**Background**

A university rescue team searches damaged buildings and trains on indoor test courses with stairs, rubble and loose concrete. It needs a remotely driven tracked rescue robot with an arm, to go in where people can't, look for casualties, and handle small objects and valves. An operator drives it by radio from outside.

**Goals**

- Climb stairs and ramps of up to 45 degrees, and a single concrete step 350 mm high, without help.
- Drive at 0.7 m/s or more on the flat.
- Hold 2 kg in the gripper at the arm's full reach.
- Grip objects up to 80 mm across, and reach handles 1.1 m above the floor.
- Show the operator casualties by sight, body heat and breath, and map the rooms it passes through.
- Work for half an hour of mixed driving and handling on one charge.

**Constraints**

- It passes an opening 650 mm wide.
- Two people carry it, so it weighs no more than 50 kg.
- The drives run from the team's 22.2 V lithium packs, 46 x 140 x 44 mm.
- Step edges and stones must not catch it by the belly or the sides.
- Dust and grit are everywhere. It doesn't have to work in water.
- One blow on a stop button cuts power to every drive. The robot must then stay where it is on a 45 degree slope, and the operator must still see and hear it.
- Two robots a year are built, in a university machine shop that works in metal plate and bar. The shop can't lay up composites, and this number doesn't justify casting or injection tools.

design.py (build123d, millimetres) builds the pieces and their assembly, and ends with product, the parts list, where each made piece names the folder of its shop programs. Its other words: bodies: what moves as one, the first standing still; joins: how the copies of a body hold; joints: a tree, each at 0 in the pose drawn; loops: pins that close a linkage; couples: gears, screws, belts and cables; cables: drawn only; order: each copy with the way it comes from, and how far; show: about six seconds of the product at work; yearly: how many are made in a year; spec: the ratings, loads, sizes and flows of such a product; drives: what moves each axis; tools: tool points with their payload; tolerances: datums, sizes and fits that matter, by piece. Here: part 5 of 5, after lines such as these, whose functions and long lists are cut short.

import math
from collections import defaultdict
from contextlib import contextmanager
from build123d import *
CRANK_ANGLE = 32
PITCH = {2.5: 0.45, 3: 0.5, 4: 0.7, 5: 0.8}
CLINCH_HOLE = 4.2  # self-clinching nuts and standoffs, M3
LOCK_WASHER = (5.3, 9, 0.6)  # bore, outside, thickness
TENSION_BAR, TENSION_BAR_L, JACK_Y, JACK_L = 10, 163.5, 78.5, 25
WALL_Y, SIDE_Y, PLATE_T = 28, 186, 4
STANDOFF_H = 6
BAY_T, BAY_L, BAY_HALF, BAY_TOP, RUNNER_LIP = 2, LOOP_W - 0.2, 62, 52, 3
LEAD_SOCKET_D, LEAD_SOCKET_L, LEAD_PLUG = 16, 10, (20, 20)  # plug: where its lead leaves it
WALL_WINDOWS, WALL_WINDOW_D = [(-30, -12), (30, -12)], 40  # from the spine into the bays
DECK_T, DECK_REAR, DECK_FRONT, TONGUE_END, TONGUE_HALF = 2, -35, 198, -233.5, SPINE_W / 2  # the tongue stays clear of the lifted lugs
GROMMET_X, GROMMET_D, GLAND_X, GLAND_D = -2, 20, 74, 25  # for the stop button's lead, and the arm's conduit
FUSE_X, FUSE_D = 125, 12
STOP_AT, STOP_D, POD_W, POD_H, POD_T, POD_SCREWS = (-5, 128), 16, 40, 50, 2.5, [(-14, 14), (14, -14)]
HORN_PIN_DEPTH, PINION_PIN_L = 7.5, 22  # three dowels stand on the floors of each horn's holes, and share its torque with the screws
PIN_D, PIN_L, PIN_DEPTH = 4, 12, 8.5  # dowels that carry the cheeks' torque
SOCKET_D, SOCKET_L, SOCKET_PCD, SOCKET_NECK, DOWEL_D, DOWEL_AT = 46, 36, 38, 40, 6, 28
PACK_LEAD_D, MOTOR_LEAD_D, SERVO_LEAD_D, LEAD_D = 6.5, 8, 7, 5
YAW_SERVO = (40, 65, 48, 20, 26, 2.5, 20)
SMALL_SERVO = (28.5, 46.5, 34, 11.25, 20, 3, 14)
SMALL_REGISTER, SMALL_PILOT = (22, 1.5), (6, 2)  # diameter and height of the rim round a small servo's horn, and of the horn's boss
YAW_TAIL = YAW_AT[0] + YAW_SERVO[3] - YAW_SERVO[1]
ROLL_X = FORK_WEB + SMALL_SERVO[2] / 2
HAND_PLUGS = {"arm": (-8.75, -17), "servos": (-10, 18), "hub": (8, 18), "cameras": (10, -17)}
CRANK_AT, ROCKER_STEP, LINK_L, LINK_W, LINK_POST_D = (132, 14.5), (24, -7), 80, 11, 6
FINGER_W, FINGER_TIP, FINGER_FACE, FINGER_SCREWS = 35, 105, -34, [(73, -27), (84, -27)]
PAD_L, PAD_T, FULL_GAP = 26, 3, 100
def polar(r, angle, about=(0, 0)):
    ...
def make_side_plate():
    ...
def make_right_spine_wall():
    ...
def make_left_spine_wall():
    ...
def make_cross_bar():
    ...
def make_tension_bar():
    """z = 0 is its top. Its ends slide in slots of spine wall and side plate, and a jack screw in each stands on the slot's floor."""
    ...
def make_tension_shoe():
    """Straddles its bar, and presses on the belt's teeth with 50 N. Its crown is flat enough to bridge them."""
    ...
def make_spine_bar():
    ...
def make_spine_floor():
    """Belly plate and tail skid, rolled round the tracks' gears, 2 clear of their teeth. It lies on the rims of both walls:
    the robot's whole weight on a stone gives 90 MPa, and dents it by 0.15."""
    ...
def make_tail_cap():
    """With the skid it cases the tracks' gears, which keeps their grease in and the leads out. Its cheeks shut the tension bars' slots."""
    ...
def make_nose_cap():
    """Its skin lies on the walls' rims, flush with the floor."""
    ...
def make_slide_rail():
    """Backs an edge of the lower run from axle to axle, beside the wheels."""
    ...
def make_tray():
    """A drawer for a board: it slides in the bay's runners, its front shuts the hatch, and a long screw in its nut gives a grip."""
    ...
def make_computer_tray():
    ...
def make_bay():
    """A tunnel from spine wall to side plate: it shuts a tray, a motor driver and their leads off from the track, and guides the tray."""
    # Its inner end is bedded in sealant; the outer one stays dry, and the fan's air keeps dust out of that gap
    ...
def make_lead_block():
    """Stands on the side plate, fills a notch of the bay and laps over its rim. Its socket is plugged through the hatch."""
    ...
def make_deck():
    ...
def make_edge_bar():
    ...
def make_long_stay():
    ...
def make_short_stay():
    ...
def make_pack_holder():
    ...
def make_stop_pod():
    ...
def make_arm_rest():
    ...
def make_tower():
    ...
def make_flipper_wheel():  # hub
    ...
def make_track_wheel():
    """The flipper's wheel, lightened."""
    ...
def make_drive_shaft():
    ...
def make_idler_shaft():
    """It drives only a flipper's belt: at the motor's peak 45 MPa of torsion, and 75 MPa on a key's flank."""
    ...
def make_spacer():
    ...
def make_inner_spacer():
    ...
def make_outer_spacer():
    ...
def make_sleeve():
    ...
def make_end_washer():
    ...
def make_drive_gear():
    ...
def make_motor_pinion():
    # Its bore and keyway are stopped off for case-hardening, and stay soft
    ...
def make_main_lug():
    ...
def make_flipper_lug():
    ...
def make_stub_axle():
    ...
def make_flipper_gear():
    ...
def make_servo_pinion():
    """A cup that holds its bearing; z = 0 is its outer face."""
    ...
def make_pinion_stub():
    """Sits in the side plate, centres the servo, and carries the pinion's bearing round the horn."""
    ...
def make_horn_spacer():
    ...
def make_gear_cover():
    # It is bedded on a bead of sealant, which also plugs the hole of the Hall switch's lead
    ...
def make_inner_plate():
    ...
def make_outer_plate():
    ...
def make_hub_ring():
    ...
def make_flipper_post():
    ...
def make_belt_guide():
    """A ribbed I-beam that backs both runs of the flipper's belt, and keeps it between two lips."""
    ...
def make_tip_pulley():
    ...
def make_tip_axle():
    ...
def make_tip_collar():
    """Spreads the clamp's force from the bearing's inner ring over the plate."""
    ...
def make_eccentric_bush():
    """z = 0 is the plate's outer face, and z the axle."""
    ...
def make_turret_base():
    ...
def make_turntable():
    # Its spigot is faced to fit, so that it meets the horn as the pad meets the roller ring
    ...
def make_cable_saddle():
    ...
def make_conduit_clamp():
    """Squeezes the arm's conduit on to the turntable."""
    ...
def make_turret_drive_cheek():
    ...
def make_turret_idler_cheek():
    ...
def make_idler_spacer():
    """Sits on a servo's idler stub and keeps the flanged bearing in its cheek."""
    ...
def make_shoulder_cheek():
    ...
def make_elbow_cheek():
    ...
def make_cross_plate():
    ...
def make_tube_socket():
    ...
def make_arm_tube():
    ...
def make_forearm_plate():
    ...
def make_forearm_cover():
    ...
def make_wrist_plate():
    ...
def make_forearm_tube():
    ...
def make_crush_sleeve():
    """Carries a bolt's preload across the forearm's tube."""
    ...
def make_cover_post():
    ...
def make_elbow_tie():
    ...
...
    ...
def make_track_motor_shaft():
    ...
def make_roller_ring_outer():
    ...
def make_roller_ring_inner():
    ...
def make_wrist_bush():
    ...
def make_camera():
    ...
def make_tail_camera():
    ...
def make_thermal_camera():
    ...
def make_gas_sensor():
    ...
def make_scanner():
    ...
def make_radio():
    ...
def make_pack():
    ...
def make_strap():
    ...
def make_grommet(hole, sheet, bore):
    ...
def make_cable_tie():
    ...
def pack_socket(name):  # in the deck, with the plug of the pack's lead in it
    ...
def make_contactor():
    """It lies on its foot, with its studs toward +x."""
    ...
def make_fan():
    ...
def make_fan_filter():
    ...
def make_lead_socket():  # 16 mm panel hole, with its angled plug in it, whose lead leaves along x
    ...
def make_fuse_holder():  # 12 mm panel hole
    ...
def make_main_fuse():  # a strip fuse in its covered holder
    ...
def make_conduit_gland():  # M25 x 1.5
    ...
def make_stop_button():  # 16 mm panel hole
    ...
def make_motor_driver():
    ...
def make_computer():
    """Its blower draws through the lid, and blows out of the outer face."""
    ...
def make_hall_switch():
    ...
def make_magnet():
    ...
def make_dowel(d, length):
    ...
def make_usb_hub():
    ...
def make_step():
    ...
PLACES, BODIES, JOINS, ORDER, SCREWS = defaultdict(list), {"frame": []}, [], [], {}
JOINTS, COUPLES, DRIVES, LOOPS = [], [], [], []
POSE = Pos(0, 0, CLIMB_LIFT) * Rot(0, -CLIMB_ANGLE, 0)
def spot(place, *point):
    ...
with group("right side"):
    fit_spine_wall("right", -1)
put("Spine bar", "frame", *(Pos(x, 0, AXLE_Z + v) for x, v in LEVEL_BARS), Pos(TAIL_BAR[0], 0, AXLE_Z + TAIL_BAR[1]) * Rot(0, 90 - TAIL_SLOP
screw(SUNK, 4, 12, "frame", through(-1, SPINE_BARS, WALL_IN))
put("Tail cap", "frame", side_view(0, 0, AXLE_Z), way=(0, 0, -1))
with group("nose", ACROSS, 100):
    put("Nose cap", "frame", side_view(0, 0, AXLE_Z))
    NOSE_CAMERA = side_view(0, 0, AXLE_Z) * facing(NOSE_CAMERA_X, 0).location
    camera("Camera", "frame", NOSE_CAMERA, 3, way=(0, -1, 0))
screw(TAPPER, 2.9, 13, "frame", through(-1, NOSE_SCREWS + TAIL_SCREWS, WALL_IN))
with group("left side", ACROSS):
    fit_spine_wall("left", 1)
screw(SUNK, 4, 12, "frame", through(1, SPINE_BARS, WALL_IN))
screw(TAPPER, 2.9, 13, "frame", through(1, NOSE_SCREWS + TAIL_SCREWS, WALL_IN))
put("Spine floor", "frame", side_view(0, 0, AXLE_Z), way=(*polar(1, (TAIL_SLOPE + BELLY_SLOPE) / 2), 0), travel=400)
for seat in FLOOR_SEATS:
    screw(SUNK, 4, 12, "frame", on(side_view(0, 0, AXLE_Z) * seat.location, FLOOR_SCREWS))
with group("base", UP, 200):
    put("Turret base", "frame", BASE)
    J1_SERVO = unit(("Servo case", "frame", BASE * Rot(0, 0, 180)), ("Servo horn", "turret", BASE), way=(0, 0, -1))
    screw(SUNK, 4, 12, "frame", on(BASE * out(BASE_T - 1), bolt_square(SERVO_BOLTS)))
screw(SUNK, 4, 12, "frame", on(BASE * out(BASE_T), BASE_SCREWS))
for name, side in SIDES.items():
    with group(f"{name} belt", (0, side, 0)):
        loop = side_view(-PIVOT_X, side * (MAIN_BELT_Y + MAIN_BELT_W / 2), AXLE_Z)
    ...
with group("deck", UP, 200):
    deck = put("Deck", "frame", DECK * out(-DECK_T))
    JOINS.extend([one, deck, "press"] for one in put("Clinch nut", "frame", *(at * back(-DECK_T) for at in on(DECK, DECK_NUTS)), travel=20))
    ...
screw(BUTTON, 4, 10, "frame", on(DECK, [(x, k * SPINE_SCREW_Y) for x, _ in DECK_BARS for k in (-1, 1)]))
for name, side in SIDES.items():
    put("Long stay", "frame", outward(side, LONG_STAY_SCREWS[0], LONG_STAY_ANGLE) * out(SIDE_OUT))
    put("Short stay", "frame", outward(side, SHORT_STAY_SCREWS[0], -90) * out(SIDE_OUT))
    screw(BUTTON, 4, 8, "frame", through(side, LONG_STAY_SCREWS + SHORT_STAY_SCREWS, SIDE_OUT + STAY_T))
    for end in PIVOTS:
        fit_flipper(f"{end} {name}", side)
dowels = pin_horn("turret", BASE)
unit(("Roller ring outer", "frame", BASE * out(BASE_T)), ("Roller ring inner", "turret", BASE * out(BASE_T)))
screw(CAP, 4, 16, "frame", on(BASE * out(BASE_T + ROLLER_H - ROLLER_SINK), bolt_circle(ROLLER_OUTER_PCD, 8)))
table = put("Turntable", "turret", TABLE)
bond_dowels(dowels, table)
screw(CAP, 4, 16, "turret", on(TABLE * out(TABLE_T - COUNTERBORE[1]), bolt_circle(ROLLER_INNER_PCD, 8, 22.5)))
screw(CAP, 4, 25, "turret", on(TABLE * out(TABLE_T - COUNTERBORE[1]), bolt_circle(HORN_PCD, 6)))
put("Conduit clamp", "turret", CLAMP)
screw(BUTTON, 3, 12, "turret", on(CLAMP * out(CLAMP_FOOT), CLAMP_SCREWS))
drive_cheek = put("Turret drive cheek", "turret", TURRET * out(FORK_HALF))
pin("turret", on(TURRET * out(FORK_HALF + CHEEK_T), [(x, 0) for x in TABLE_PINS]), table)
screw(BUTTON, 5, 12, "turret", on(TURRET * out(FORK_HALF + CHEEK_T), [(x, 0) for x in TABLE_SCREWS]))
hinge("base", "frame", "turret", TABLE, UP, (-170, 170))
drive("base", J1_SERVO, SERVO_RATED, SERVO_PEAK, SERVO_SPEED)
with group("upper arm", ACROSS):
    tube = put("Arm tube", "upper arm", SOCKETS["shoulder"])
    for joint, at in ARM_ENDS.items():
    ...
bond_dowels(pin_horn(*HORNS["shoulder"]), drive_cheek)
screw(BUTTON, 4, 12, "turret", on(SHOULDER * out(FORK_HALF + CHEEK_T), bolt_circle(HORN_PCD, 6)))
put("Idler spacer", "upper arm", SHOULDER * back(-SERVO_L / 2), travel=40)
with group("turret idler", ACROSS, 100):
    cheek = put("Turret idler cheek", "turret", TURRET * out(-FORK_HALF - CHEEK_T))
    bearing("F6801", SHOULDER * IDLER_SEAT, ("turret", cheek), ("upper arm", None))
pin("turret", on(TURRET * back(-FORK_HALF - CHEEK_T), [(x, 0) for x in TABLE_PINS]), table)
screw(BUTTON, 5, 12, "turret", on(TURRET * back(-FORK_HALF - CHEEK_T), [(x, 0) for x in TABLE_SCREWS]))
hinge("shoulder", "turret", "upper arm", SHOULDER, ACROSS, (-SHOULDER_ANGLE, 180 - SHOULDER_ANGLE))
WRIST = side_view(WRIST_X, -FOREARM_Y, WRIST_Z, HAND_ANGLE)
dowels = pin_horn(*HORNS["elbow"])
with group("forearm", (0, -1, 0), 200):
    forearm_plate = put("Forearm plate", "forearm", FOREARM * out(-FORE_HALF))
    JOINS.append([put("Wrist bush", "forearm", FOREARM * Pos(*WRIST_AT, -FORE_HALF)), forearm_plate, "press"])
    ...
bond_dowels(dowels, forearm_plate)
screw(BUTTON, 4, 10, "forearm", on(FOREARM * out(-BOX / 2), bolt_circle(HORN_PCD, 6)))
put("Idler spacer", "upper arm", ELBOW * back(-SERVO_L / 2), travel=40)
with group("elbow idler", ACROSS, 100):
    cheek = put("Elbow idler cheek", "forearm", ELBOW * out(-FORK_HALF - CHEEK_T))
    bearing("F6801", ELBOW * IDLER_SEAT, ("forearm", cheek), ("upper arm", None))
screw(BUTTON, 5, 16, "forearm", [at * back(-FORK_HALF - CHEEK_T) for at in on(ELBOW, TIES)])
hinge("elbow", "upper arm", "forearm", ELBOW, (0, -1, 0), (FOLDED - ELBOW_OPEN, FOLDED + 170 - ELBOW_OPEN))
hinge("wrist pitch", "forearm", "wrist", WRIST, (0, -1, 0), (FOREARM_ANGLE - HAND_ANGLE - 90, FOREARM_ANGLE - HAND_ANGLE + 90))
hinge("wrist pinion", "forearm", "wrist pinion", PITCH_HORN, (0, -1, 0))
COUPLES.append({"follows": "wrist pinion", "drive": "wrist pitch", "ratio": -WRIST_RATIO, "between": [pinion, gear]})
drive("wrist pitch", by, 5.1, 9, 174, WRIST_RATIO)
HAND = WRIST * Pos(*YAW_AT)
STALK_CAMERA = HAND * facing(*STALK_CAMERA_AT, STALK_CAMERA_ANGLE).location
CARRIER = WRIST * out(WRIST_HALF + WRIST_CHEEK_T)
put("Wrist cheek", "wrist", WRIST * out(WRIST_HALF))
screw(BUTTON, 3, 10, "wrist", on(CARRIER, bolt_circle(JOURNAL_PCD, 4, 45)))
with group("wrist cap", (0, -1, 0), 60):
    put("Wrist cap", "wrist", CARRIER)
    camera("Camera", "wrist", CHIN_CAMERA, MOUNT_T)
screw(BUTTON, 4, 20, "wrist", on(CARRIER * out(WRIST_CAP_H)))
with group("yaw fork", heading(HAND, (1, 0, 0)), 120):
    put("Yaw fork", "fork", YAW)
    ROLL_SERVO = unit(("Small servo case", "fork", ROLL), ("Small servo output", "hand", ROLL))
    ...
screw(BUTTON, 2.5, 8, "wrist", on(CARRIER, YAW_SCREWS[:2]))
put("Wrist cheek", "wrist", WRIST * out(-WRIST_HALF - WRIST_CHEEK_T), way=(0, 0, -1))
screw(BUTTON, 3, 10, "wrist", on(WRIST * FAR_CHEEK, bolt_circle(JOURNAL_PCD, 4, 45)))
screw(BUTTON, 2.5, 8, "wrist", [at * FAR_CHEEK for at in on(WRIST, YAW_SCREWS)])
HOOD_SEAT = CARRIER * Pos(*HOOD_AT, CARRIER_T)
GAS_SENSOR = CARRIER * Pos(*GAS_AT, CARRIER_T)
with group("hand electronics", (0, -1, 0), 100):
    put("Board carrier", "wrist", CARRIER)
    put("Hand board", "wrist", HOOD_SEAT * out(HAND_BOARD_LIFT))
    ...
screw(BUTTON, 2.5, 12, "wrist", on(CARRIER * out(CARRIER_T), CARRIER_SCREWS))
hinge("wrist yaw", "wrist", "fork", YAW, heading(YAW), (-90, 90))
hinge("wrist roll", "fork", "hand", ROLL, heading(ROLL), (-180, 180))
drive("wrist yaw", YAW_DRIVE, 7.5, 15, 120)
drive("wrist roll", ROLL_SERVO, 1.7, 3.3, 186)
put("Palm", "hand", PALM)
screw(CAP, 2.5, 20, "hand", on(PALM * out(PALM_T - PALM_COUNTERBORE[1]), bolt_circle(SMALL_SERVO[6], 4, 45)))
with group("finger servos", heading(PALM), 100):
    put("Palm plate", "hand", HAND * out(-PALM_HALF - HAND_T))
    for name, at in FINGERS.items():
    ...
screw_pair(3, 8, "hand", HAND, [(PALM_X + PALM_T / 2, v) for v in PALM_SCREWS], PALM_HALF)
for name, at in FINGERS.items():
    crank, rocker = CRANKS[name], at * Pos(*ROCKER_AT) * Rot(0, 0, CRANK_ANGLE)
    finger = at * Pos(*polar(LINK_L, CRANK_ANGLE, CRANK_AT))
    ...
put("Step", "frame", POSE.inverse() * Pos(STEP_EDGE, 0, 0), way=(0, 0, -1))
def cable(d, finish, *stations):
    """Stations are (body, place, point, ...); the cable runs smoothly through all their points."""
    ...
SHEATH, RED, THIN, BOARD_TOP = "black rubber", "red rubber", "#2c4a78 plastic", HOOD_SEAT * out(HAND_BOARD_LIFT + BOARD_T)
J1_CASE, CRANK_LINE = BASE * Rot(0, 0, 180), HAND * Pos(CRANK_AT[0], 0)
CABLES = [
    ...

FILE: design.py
    cable(4, SHEATH, ("wrist", WRIST, (YAW_TAIL, 80, -8), (4, 86, -9), (10, 110, -14), (40, 122, -28)), ("fork", HAND, (26, 46, -32), (48, 26, -27), (ROLL_X, 24, -14.25))),
    cable(4, SHEATH, ("fork", HAND, (ROLL_X, 24, 14.25), (50, 22, 30), (54, 2, 56), (84, -4, 66)), ("hand", CRANK_LINE, (-27, 28, 46), (-22, 43, 16), (-21, 39, 3), (-21, 28.75, 0))),
    cable(3, SHEATH, ("hand", CRANK_LINE, (-9, -28.75, 0), (-11, -37, 4), (-19, -32, 24), (-23, 0, 28), (-19, 32, 24), (-11, 37, 4), (-9, 28.75, 0))),
    cable(4, SHEATH, ("wrist", HOOD_SEAT, (12, 11, 19), (11, 30, 18), (16, 66, 12), (44, 58, 4)), ("fork", HAND, (8, 100, 26), (24, 76, 26), (30, 72, 16))),
    cable(3, SHEATH, ("wrist", HOOD_SEAT, (4, 11, 18.5), (9, 30, 13), (20, 56, 4)), ("fork", HAND, (20, 104, 14), (56, 102, 9), (84, 124, 10), (104, 124, 20)), ("fork", STALK_CAMERA, (0, 19, 8), (0, 12, 10))),
    cable(3, SHEATH, ("wrist", HOOD_SEAT, (12, -11, 19), (11, -30, 18)), ("wrist", CARRIER, (32, 56, 24), (52, 8, 32), (58, -22, 44), (58, -36, 36), (58, -36, 27))),
    cable(3, SHEATH, ("wrist", HOOD_SEAT, (3, -11, 19), (8, -24, 15), (7, -35, 12)), ("wrist", GAS_SENSOR, (26, 28, 12), (10, 27, 10), (8, 19, 10))),
    cable(2, RED, ("wrist", BOARD_TOP, (*HAND_PLUGS["hub"], 0), (10, 18, 7), (18, 17, 12), (20, 14, 14), (20, 11, 14))),
]


def made(name, material, finish):
    return name, {"folder": name.lower().replace(" ", "_"), "material": material, "finish": finish}


def bought(name, sold_as, finish, grams=None, **words):
    threads = [{"male": False, "d": m, "pitch": PITCH[m], "from": spot(face.location, x, y, 0), "to": spot(face.location, x, y, -depth)}
               for points, m, face, depth in TAPS.get(name, []) for x, y in points]
    return name, {"bought": sold_as, "finish": finish, **({"grams": grams} if grams else {}), **({"threads": threads} if threads else {}), **words}


AL, AL_HARD, AL_SHEET, STEEL, NYLON = "aluminium 6061-T6", "aluminium 7075-T6", "aluminium 5052-H32", "steel C45", "PA12"
BRIGHT, BLACK, WHITE, BLACK_PLASTIC = "aluminium", "#232428 anodised", "#dcdde2 paint", "black plastic"
SERVO_NAME = "servo actuator 24 V 200 W, 502:1 cycloidal reducer, absolute encoder, driver, RS-485, 54 x 54 x 126"
PITCH_SERVO_NAME = "servo actuator 24 V 20 W, 304:1 cycloidal reducer, absolute encoder, driver, RS-485, 42 x 42 x 84"
YAW_SERVO_NAME = "servo 24 V 15 N m, 450:1 steel spur gears, absolute encoder, RS-485, 40 x 65 x 48, with horn and idler"
SMALL_SERVO_NAME = "servo 24 V 3.3 N m, 353:1 spur gears, absolute encoder, RS-485, with horn and idler"
MOTOR_NAME = "brushless motor 24 V 200 W with 21:1 planetary gearhead, encoder and spring-applied brake 0.6 N m, 52 mm"
ROLLER_NAME = "crossed roller bearing RU66, 35 x 95 x 15, sealed"
BEARING_GRAMS = {"6807": 27, "6808": 31, "6803": 7, "F6803": 8, "F6801": 7, "F6900": 11}
PIECES = dict([
    *(made(name, AL, BRIGHT) for name in (
        "Side plate", "Right spine wall", "Left spine wall", "Cross bar", "Crush sleeve", "Spine bar", "Long stay", "Short stay", "Spacer", "Sleeve", "End washer", "Horn spacer", "Flipper post", "Turret base", "Turntable",
        "Inner spacer", "Outer spacer", "Tension bar", "Tip collar",
        "Turret drive cheek", "Turret idler cheek", "Shoulder cheek", "Cross plate", "Arm tube", "Wrist plate", "Cover post", "Wrist cheek", "Palm", "Palm plate",
        "Crank link", "Rocker link", "Finger plate")),
    *(made(name, AL, BLACK) for name in (
        "Track wheel", "Flipper wheel", "Edge bar", "Tube socket", "Elbow cheek", "Elbow tie", "Elbow idler cheek", "Forearm plate", "Forearm cover", "Forearm tube", "Roll housing", "Finger tip")),
    *(made(name, AL_HARD, "#6f7176 anodised") for name in ("Idler shaft", "Drive gear", "Flipper gear", "Stub axle", "Pinion stub", "Wrist gear", "Hub ring")),
    *(made(name, AL_SHEET, BRIGHT) for name in ("Spine floor", "Tray", "Computer tray", "Yaw fork")),
    *(made(name, STEEL, "blackened steel") for name in ("Drive shaft", "Wrist pinion")),
    *(made(name, "case-hardening steel 16MnCr5", "blackened steel") for name in ("Motor pinion", "Servo pinion")),
    *(made(name, "stainless steel 303", "stainless steel") for name in ("Tip axle", "Link post")),
    *(made(name, NYLON, BLACK_PLASTIC) for name in ("Tail cap", "Nose cap", "Tension shoe", "Bay", "Lead block", "Pack holder", "Stop pod", "Arm rest", "Tower", "Belt guide", "Cable saddle", "Conduit clamp", "Sensor mount")),
    *(made(name, "rubber NR", "black rubber") for name in ("Main lug", "Flipper lug", "Finger pad")),
    *(made(name, "FR4", "green") for name in ("Power board", "Hand board")),
    made("Deck", AL_SHEET, BLACK),
    made("Inner plate", AL, "#aab2bc paint"),
    made("Outer plate", AL, WHITE),
    made("Slide rail", "HDPE", "#cfc8ba plastic"),
    made("Eccentric bush", AL_HARD, BLACK),
    made("Idler spacer", AL, BRIGHT),
    made("Gear cover", NYLON, "#34373e plastic"),
    made("Tip pulley", NYLON, "#b3222c plastic"),
    made("Tail bracket", NYLON, "#e8b23a plastic"),
    made("Board carrier", NYLON, "#e8b23a plastic"),
    made("Board hood", NYLON, "#c5c8d4 plastic"),
    made("Wrist cap", NYLON, "#5f8cc4 plastic"),
    bought("Main belt", "timing belt T10-1480 x 150 with two K6 guides, steel-corded polyurethane with nylon-faced teeth and rubber back", "black rubber", 1200, material="rubber"),
    bought("Flipper belt", "timing belt T10-1080 x 40, corded polyurethane with rubber back", "black rubber", 225, material="rubber"),
    bought("Servo case", SERVO_NAME, BLACK, 810), bought("Servo horn", SERVO_NAME, BRIGHT, 45),
    bought("Pitch servo case", PITCH_SERVO_NAME, BLACK, 315), bought("Pitch servo horn", PITCH_SERVO_NAME, BRIGHT, 25),
    bought("Yaw servo case", YAW_SERVO_NAME, BLACK, 225), bought("Yaw servo output", YAW_SERVO_NAME, BRIGHT, 18),
    bought("Small servo case", SMALL_SERVO_NAME, BLACK_PLASTIC, 74), bought("Small servo output", SMALL_SERVO_NAME, BRIGHT, 8),
    bought("Track motor", MOTOR_NAME, "blackened steel", 1300), bought("Track motor shaft", MOTOR_NAME, "steel", 35),
    bought("Roller ring outer", ROLLER_NAME, "steel", 360), bought("Roller ring inner", ROLLER_NAME, "steel", 260),
    *((f"Bearing {name} {which} ring", {"bought": f"BEARING {name}"}) for name in ("6803", "6804", "6903") for which in ("outer", "inner")),
    *(bought(f"Bearing {name} {which} ring", f"ball bearing {name}-2RS", "steel", share * BEARING_GRAMS[name])
      for name in ("6807", "6808", "F6803", "F6801", "F6900") for which, share in (("outer", 0.6), ("inner", 0.4))),
    bought("Wrist bush", "flanged polymer plain bearing 20 x 23 x 4", "#3c3c3c plastic", material="acetal (POM)"),
    bought("Wheel key", "parallel key DIN 6885 A 5 x 5 x 28", "steel", material=STEEL),
    bought("Gear key", "parallel key DIN 6885 B 5 x 5 x 14", "steel", material=STEEL),
    bought("Circlip", "circlip DIN 471 35 x 1.5", "blackened steel", material="spring steel", flexible=True),
    bought("Shaft seal", "rotary shaft seal 70 x 80 x 7 NBR", "black rubber", 18, material="rubber NBR"),
    bought("Grommet", "cable grommet 16 x 20 x 2", "black rubber", material="rubber EPDM"),
    bought("Strap", "hook-and-loop battery strap 20 mm", "#1d3f8c fabric", 5, material="fabric"),
    bought("Wall grommet", "cable grommet 36 x 40 x 4", "black rubber", material="rubber EPDM"),
    bought("Cable tie", "cable tie 3.6 x 200", "white plastic", material="PA6", flexible=True),
    bought("Lock washer", "serrated lock washer M5", "blackened steel", material="spring steel"),
    bought("Lead grommet", "cable grommet 8 x 20 x 2", "black rubber", material="rubber EPDM"),
    bought("Blind grommet", "blind grommet 20 x 2", "black rubber", material="rubber EPDM"),
    bought("Lead socket", "sealed panel connector M16 with its angled mating plug, 2 poles of 20 A and 5 for signals", BLACK_PLASTIC, 25,
           threads=[{"male": True, "d": LEAD_SOCKET_D, "pitch": 1, "from": [0, 0, 0], "to": [0, 0, -LEAD_SOCKET_L]}]),
    bought("Lead socket nut", "thin panel nut M16 x 1", BLACK_PLASTIC, 2, threads=[{"male": False, "d": LEAD_SOCKET_D, "pitch": 1, "from": [0, 0, 0], "to": [0, 0, 3]}]),
    bought("Fan", "fan 40 x 40 x 20, 12 V 2.5 W, 6 l/s, 120 Pa", BLACK_PLASTIC, 30),
    bought("Fan filter", "filter guard 40 mm with foam mat", BLACK_PLASTIC, 5),
    bought("Contactor", "sealed DC contactor 100 A, 200 A for 3 minutes, breaks 1000 A, coil 24 V 6 W", BLACK_PLASTIC, 190),
    bought("Motor pack socket", "panel connector QS8 with its mating plug, 110 A, 180 A peak", BLACK_PLASTIC, 40),
    bought("Pack socket", "panel connector XT60E with its mating plug, 60 A", "#e8b23a plastic", 14),
    bought("Fuse holder", "panel fuse holder 5 x 20 with 4 A fuse", BLACK_PLASTIC, 6,
           threads=[{"male": True, "d": FUSE_D, "pitch": 1, "from": [0, 0, 0], "to": [0, 0, -10]}]),
    bought("Fuse holder nut", "panel nut M12 x 1", BLACK_PLASTIC, 1, threads=[{"male": False, "d": FUSE_D, "pitch": 1, "from": [0, 0, 0], "to": [0, 0, 4]}]),
    bought("Main fuse", "strip fuse MIDI 70 A 32 V in a covered holder", BLACK_PLASTIC, 35),
    bought("Conduit gland", "gland M25 x 1.5 for corrugated conduit 21.2", BLACK_PLASTIC, 14,
           threads=[{"male": True, "d": GLAND_D, "pitch": 1.5, "from": [0, 0, 0], "to": [0, 0, -10]}]),
    bought("Gland nut", "panel nut M25 x 1.5", BLACK_PLASTIC, 3, threads=[{"male": False, "d": GLAND_D, "pitch": 1.5, "from": [0, 0, 0], "to": [0, 0, 5]}]),
    bought("Motor pack", "lithium polymer battery 22.2 V 5.2 Ah 35 C with protection board and thermistor", "#1f62d0 plastic", 740),
    bought("Computer pack", "lithium polymer battery 14.8 V 6.6 Ah with protection board and thermistor", "#a9c4dc plastic", 620),
    bought("Computer", "computer 9 to 36 V 25 W with blower, CAN, RS-485, USB hub, inertial unit, digital inputs and latching outputs", BLACK, 480),
    bought("Motor driver", "brushless motor driver 24 V 10 A, 30 A peak, CAN, with brake output", BLACK, 70),
    bought("Radio", "outdoor Wi-Fi radio 12 V 6 W with antenna", "#2a2c33 plastic", 180),
    bought("Scanner", "laser scanner 12 V 3 W, 270 degrees", BLACK_PLASTIC, 130),
    bought("Camera", "fisheye USB camera 5 V 1 W", BLACK_PLASTIC, 18),
    bought("Tail camera", "wide-angle USB camera 5 V 1 W", "#e2e2ee plastic", 40),
    bought("Thermal camera", "thermal USB camera 5 V 1 W", BRIGHT, 70),
    bought("Gas sensor", "USB carbon dioxide sensor with microphone 5 V 0.3 W", "#33282e plastic", 20),
    bought("USB hub", "USB hub module 5 V, 7 ports", BLACK_PLASTIC, 9),
    bought("Step", "concrete step of the test course", "#8d8c82 paint", material="concrete", prop=True),
    bought("Hall switch", "Hall effect sensor 5 V, flat, with lead", BLACK_PLASTIC, 3),
    bought("Stop button", "emergency stop switch 16 mm, latching, 24 V 3 A", "red plastic", 20,
           threads=[{"male": True, "d": STOP_D, "pitch": 1, "from": [0, 0, 0], "to": [0, 0, -11]}]),
    bought("Stop button nut", "panel nut M16 x 1", BLACK_PLASTIC, 2, threads=[{"male": False, "d": STOP_D, "pitch": 1, "from": [0, 0, 0], "to": [0, 0, 4]}]),
    ("Magnet", {"bought": "MAGNET 6x3"}), ("Clinch nut", {"bought": "CLINCH M3"}), ("Standoff", {"bought": "STANDOFF M3x6"}), ("Jack screw", {"bought": f"ISO4026 M4x{JACK_L}"}),
    ("Dowel", {"bought": "ISO2338 6x40"}), ("Cheek dowel", {"bought": "ISO2338 4x12"}), ("Pinion dowel", {"bought": "ISO2338 4x22"}),
    *((f"Lock nut M{m}", {"bought": f"ISO10511 M{m}"}) for m in LOCK_NUTS),
    *((name, {"bought": f"{standard} {'' if standard == TAPPER else 'M'}{d}x{length}"}) for name, (standard, d, length) in SCREWS.items()),
])


def copies(piece, shape):
    return [shape.moved(place) for place in PLACES[piece]]


def screws(piece):
    return copies(piece, make_screw(*SCREWS[piece]))


if __name__ == "__main__":
    assembly = Compound(children=[
        *copies("Right spine wall", make_right_spine_wall()),  # Right spine wall
        *copies("Motor pinion", make_motor_pinion()),  # Motor pinion
        *copies("End washer", make_end_washer()),  # End washer
        *copies("Cross bar", make_cross_bar()),  # Cross bar
        *copies("Tension bar", make_tension_bar()),  # Tension bar
        *copies("Tension shoe", make_tension_shoe()),  # Tension shoe
        *copies("Slide rail", make_slide_rail()),  # Slide rail
        *copies("Bay", make_bay()),  # Bay
        *copies("Lead block", make_lead_block()),  # Lead block
        *copies("Idler shaft", make_idler_shaft()),  # Idler shaft
        *copies("Track wheel", make_track_wheel()),  # Track wheel
        *copies("Spacer", make_spacer()),  # Spacer
        *copies("Inner spacer", make_inner_spacer()),  # Inner spacer
        *copies("Outer spacer", make_outer_spacer()),  # Outer spacer
        *copies("Drive shaft", make_drive_shaft()),  # Drive shaft
        *copies("Drive gear", make_drive_gear()),  # Drive gear
        *copies("Spine bar", make_spine_bar()),  # Spine bar
        *copies("Tail cap", make_tail_cap()),  # Tail cap
        *copies("Nose cap", make_nose_cap()),  # Nose cap
        *copies("Left spine wall", make_left_spine_wall()),  # Left spine wall
        *copies("Spine floor", make_spine_floor()),  # Spine floor
        *copies("Turret base", make_turret_base()),  # Turret base
        *copies("Main lug", make_main_lug()),  # Main lug
        *copies("Side plate", make_side_plate()),  # Side plate
        *copies("Stub axle", make_stub_axle()),  # Stub axle
        *copies("Pinion stub", make_pinion_stub()),  # Pinion stub
        *copies("Horn spacer", make_horn_spacer()),  # Horn spacer
        *copies("Servo pinion", make_servo_pinion()),  # Servo pinion
        *copies("Flipper gear", make_flipper_gear()),  # Flipper gear
        *copies("Gear cover", make_gear_cover()),  # Gear cover
        *copies("Tray", make_tray()),  # Tray
        *copies("Computer tray", make_computer_tray()),  # Computer tray
        *copies("Power board", make_power_board()),  # Power board
        *copies("Deck", make_deck()),  # Deck
        *copies("Edge bar", make_edge_bar()),  # Edge bar
        *copies("Stop pod", make_stop_pod()),  # Stop pod
        *copies("Arm rest", make_arm_rest()),  # Arm rest
        *copies("Pack holder", make_pack_holder()),  # Pack holder
        *copies("Tower", make_tower()),  # Tower
        *copies("Long stay", make_long_stay()),  # Long stay
        *copies("Short stay", make_short_stay()),  # Short stay
        *copies("Sleeve", make_sleeve()),  # Sleeve
        *copies("Inner plate", make_inner_plate()),  # Inner plate
        *copies("Flipper post", make_flipper_post()),  # Flipper post
        *copies("Belt guide", make_belt_guide()),  # Belt guide
        *copies("Tip pulley", make_tip_pulley()),  # Tip pulley
        *copies("Tip axle", make_tip_axle()),  # Tip axle
        *copies("Tip collar", make_tip_collar()),  # Tip collar
        *copies("Eccentric bush", make_eccentric_bush()),  # Eccentric bush
        *copies("Flipper wheel", make_flipper_wheel()),  # Flipper wheel
        *copies("Flipper lug", make_flipper_lug()),  # Flipper lug
        *copies("Outer plate", make_outer_plate()),  # Outer plate
        *copies("Hub ring", make_hub_ring()),  # Hub ring
        *copies("Turntable", make_turntable()),  # Turntable
        *copies("Conduit clamp", make_conduit_clamp()),  # Conduit clamp
        *copies("Cable saddle", make_cable_saddle()),  # Cable saddle
        *copies("Turret drive cheek", make_turret_drive_cheek()),  # Turret drive cheek
        *copies("Arm tube", make_arm_tube()),  # Arm tube
        *copies("Tube socket", make_tube_socket()),  # Tube socket
        *copies("Cross plate", make_cross_plate()),  # Cross plate
        *copies("Shoulder cheek", make_shoulder_cheek()),  # Shoulder cheek
        *copies("Elbow cheek", make_elbow_cheek()),  # Elbow cheek
        *copies("Turret idler cheek", make_turret_idler_cheek()),  # Turret idler cheek
        *copies("Idler spacer", make_idler_spacer()),  # Idler spacer
        *copies("Forearm plate", make_forearm_plate()),  # Forearm plate
        *copies("Wrist pinion", make_wrist_pinion()),  # Wrist pinion
        *copies("Wrist gear", make_wrist_gear()),  # Wrist gear
        *copies("Cover post", make_cover_post()),  # Cover post
        *copies("Forearm tube", make_forearm_tube()),  # Forearm tube
        *copies("Crush sleeve", make_crush_sleeve()),  # Crush sleeve
        *copies("Wrist plate", make_wrist_plate()),  # Wrist plate
        *copies("Forearm cover", make_forearm_cover()),  # Forearm cover
        *copies("Elbow tie", make_elbow_tie()),  # Elbow tie
        *copies("Tail bracket", make_tail_bracket()),  # Tail bracket
        *copies("Elbow idler cheek", make_elbow_idler_cheek()),  # Elbow idler cheek
        *copies("Wrist cheek", make_wrist_cheek()),  # Wrist cheek
        *copies("Wrist cap", make_wrist_cap()),  # Wrist cap

        *copies("Yaw fork", make_yaw_fork()),  # Yaw fork
        *copies("Roll housing", make_roll_housing()),  # Roll housing
        *copies("Sensor mount", make_sensor_mount()),  # Sensor mount
        *copies("Board carrier", make_board_carrier()),  # Board carrier
        *copies("Hand board", make_hand_board()),  # Hand board
        *copies("Board hood", make_board_hood()),  # Board hood
        *copies("Palm", make_palm()),  # Palm
        *copies("Palm plate", make_palm_plate()),  # Palm plate
        *copies("Link post", make_link_post()),  # Link post
        *copies("Rocker link", make_rocker_link()),  # Rocker link
        *copies("Crank link", make_crank_link()),  # Crank link
        *copies("Finger tip", make_finger_tip()),  # Finger tip
        *copies("Finger pad", make_finger_pad()),  # Finger pad
        *copies("Finger plate", make_finger_plate()),  # Finger plate
        *copies("Wall grommet", make_grommet(WALL_WINDOW_D, PLATE_T, WALL_WINDOW_D - 4)),  # Wall grommet
        *copies("Bearing F6803 outer ring", make_outer_ring("F6803")),  # Bearing F6803 outer ring
        *copies("Bearing F6803 inner ring", make_inner_ring("F6803")),  # Bearing F6803 inner ring
        *copies("Track motor", make_track_motor()),  # Track motor
        *copies("Track motor shaft", make_track_motor_shaft()),  # Track motor shaft
        *copies("Lock washer", ring(*LOCK_WASHER)),  # Lock washer
        *copies("Motor driver", make_motor_driver()),  # Motor driver
        *copies("Wheel key", make_wheel_key()),  # Wheel key
        *copies("Gear key", make_gear_key()),  # Gear key
        *copies("Camera", make_camera()),  # Camera
        *copies("Servo case", make_servo_case()),  # Servo case
        *copies("Servo horn", make_servo_horn()),  # Servo horn
        *copies("Main belt", make_main_belt()),  # Main belt
        *copies("Bearing 6903 outer ring", make_outer_ring("6903")),  # Bearing 6903 outer ring
        *copies("Bearing 6903 inner ring", make_inner_ring("6903")),  # Bearing 6903 inner ring
        *copies("Hall switch", make_hall_switch()),  # Hall switch
        *copies("Magnet", make_magnet()),  # Magnet
        *copies("Pinion dowel", make_dowel(PIN_D, PINION_PIN_L)),  # Pinion dowel
        *copies("Bearing 6808 outer ring", make_outer_ring("6808")),  # Bearing 6808 outer ring
        *copies("Bearing 6808 inner ring", make_inner_ring("6808")),  # Bearing 6808 inner ring
        *copies("Bearing 6807 outer ring", make_outer_ring("6807")),  # Bearing 6807 outer ring
        *copies("Bearing 6807 inner ring", make_inner_ring("6807")),  # Bearing 6807 inner ring
        *copies("Circlip", make_circlip()),  # Circlip
        *copies("Shaft seal", make_shaft_seal()),  # Shaft seal
        *copies("Standoff", ring(3, CLINCH_HOLE, STANDOFF_H)),  # Standoff
        *copies("Computer", make_computer()),  # Computer
        *copies("Clinch nut", make_clinch_nut()),  # Clinch nut
        *copies("Grommet", make_grommet(GROMMET_D, DECK_T, GROMMET_D - 4)),  # Grommet
        *copies("Lead grommet", make_grommet(GROMMET_D, BAY_T, MOTOR_LEAD_D)),  # Lead grommet
        *copies("Blind grommet", make_grommet(GROMMET_D, BAY_T, 0)),  # Blind grommet
        *copies("Lead socket", make_lead_socket()),  # Lead socket
        *copies("Lead socket nut", make_nut(LEAD_SOCKET_D, 19, 3)),  # Lead socket nut
        *copies("Contactor", make_contactor()),  # Contactor
        *copies("Fan", make_fan()),  # Fan
        *copies("Fan filter", make_fan_filter()),  # Fan filter
        *copies("Motor pack socket", pack_socket("Motor pack socket")),  # Motor pack socket
        *copies("Pack socket", pack_socket("Pack socket")),  # Pack socket
        *copies("Lock nut M3", make_nut(3, *LOCK_NUTS[3])),  # Lock nut M3
        *copies("Fuse holder", make_fuse_holder()),  # Fuse holder
        *copies("Fuse holder nut", make_nut(FUSE_D, 14, 4)),  # Fuse holder nut
        *copies("Main fuse", make_main_fuse()),  # Main fuse
        *copies("Conduit gland", make_conduit_gland()),  # Conduit gland
        *copies("Gland nut", make_nut(GLAND_D, 30, 5)),  # Gland nut
        *copies("Stop button", make_stop_button()),  # Stop button
        *copies("Stop button nut", make_nut(STOP_D, 19, 4)),  # Stop button nut
        *copies("Motor pack", make_pack()),  # Motor pack
        *copies("Strap", make_strap()),  # Strap
        *copies("Computer pack", make_pack()),  # Computer pack
        *copies("Scanner", make_scanner()),  # Scanner
        *copies("Radio", make_radio()),  # Radio
        *copies("Bearing F6900 outer ring", make_outer_ring("F6900")),  # Bearing F6900 outer ring
        *copies("Bearing F6900 inner ring", make_inner_ring("F6900")),  # Bearing F6900 inner ring
        *copies("Flipper belt", make_flipper_belt()),  # Flipper belt
        *copies("Bearing 6803 outer ring", make_outer_ring("6803")),  # Bearing 6803 outer ring
        *copies("Bearing 6803 inner ring", make_inner_ring("6803")),  # Bearing 6803 inner ring
        *copies("Roller ring outer", make_roller_ring_outer()),  # Roller ring outer
        *copies("Roller ring inner", make_roller_ring_inner()),  # Roller ring inner
        *copies("Cheek dowel", make_dowel(PIN_D, PIN_L)),  # Cheek dowel
        *copies("Dowel", make_dowel(DOWEL_D, SOCKET_NECK)),  # Dowel
        *copies("Cable tie", make_cable_tie()),  # Cable tie
        *copies("Bearing F6801 outer ring", make_outer_ring("F6801")),  # Bearing F6801 outer ring
        *copies("Bearing F6801 inner ring", make_inner_ring("F6801")),  # Bearing F6801 inner ring
        *copies("Wrist bush", make_wrist_bush()),  # Wrist bush
        *copies("Pitch servo case", make_pitch_servo_case()),  # Pitch servo case
        *copies("Pitch servo horn", make_pitch_servo_horn()),  # Pitch servo horn
        *copies("Lock nut M5", make_nut(5, *LOCK_NUTS[5])),  # Lock nut M5
        *copies("Tail camera", make_tail_camera()),  # Tail camera
        *copies("Lock nut M4", make_nut(4, *LOCK_NUTS[4])),  # Lock nut M4
        *copies("Small servo case", small_case("Small servo case", *SMALL_SERVO, register=SMALL_REGISTER)),  # Small servo case
        *copies("Small servo output", small_output("Small servo output", *SMALL_SERVO, pilot=SMALL_PILOT)),  # Small servo output
        *copies("Bearing 6804 outer ring", make_outer_ring("6804")),  # Bearing 6804 outer ring
        *copies("Bearing 6804 inner ring", make_inner_ring("6804")),  # Bearing 6804 inner ring
        *copies("Yaw servo case", small_case("Yaw servo case", *YAW_SERVO)),  # Yaw servo case
        *copies("Yaw servo output", small_output("Yaw servo output", *YAW_SERVO)),  # Yaw servo output
        *copies("Thermal camera", make_thermal_camera()),  # Thermal camera
        *copies("USB hub", make_usb_hub()),  # USB hub
        *copies("Gas sensor", make_gas_sensor()),  # Gas sensor
        *copies("Step", make_step()),  # Step
        *copies("Jack screw", make_jack_screw()),  # Jack screw
        *screws("Button screw M2.5x10"),  # Button screw M2.5x10
        *screws("Button screw M2.5x12"),  # Button screw M2.5x12
        *screws("Button screw M2.5x6"),  # Button screw M2.5x6
        *screws("Button screw M2.5x8"),  # Button screw M2.5x8
        *screws("Button screw M3x10"),  # Button screw M3x10
        *screws("Button screw M3x12"),  # Button screw M3x12
        *screws("Button screw M3x16"),  # Button screw M3x16
        *screws("Button screw M3x35"),  # Button screw M3x35
        *screws("Button screw M3x6"),  # Button screw M3x6
        *screws("Button screw M3x8"),  # Button screw M3x8
        *screws("Button screw M4x10"),  # Button screw M4x10
        *screws("Button screw M4x12"),  # Button screw M4x12
        *screws("Button screw M4x16"),  # Button screw M4x16
        *screws("Button screw M4x20"),  # Button screw M4x20
        *screws("Button screw M4x30"),  # Button screw M4x30
        *screws("Button screw M4x6"),  # Button screw M4x6
        *screws("Button screw M4x8"),  # Button screw M4x8
        *screws("Button screw M5x10"),  # Button screw M5x10
        *screws("Button screw M5x12"),  # Button screw M5x12
        *screws("Button screw M5x16"),  # Button screw M5x16
        *screws("Button screw M5x40"),  # Button screw M5x40
        *screws("Cap screw M2.5x16"),  # Cap screw M2.5x16
        *screws("Cap screw M2.5x20"),  # Cap screw M2.5x20
        *screws("Cap screw M3x16"),  # Cap screw M3x16
        *screws("Cap screw M4x16"),  # Cap screw M4x16
        *screws("Cap screw M4x20"),  # Cap screw M4x20
        *screws("Cap screw M4x25"),  # Cap screw M4x25
        *screws("Countersunk screw M4x12"),  # Countersunk screw M4x12
        *screws("Countersunk screw M4x16"),  # Countersunk screw M4x16
        *screws("Hexagon bolt M5x12"),  # Hexagon bolt M5x12
        *screws("Tapping screw 2.2x6.5"),  # Tapping screw 2.2x6.5
        *screws("Tapping screw 2.2x9.5"),  # Tapping screw 2.2x9.5
        *screws("Tapping screw 2.9x13"),  # Tapping screw 2.9x13
        *screws("Tapping screw 2.9x6.5"),  # Tapping screw 2.9x6.5
        *screws("Tapping screw 2.9x9.5"),  # Tapping screw 2.9x9.5
    ])

product = {
    "name": "Tracked rescue robot with four flippers and a six-axis arm",
    "yearly": 2,
    "pieces": PIECES,
    "bodies": BODIES,
    "joins": JOINS,
    "joints": JOINTS,
    "couples": COUPLES,
    "loops": LOOPS,
    "drives": DRIVES,
    "tools": [{"on": "Palm-1", "at": spot(POSE * HAND, polar(LINK_L, CRANK_ANGLE, CRANK_AT)[0] + FINGER_TIP - PAD_L / 2, 0, 0), "payload_kg": 2}],
    "cables": CABLES,
    "order": ORDER,
    # Before anodising, the cheeks are screwed on and lined up on their servo. Each dowel's hole is drilled and reamed through both pieces,
    # the cheek's is eased to a sliding fit, and the pieces are marked as a set.
    "tolerances": {"together": [["Turntable", "Turret drive cheek"], ["Turntable", "Turret idler cheek"], ["Cross plate", "Shoulder cheek"], ["Cross plate", "Elbow cheek"]]},
    "show": [
        {"move": {"right track": 360, "left track": 360, "front right flipper": -18, "front left flipper": -25, "rear right flipper": -15}, "seconds": 1.1},
        {"move": {"shoulder": 80, "elbow": 62, "wrist pitch": 12, "upper finger": 32, "lower finger": 32, "rear left flipper": 40}, "seconds": 1.3},
        {"move": {"base": -40, "shoulder": 100, "elbow": 84, "wrist pitch": -8, "wrist yaw": 35, "rear left flipper": 0}, "seconds": 1},
        {"move": {"upper finger": -10, "lower finger": -10}, "seconds": 0.4},
        {"move": {"wrist roll": 180}, "seconds": 1},
        {"move": {"base": 0, "shoulder": 60, "elbow": 46, "wrist pitch": 14, "wrist yaw": 0, "wrist roll": 0, "upper finger": 0, "lower finger": 0}, "seconds": 1},
        {"move": {"shoulder": 0, "elbow": 0, "wrist pitch": 0, "right track": 720, "left track": 720,
                  "front right flipper": 0, "front left flipper": 0, "rear right flipper": 0}, "seconds": 1},
    ],
    "spec": {"grams": 38000, "volts": 22.2, "run_hours": 0.5,
             "loads": [{"on": "Palm-1", "newtons": 20, "way": [0, 0, -1]}, {"joint": "rear left flipper", "newton_metres": 65}]},
}
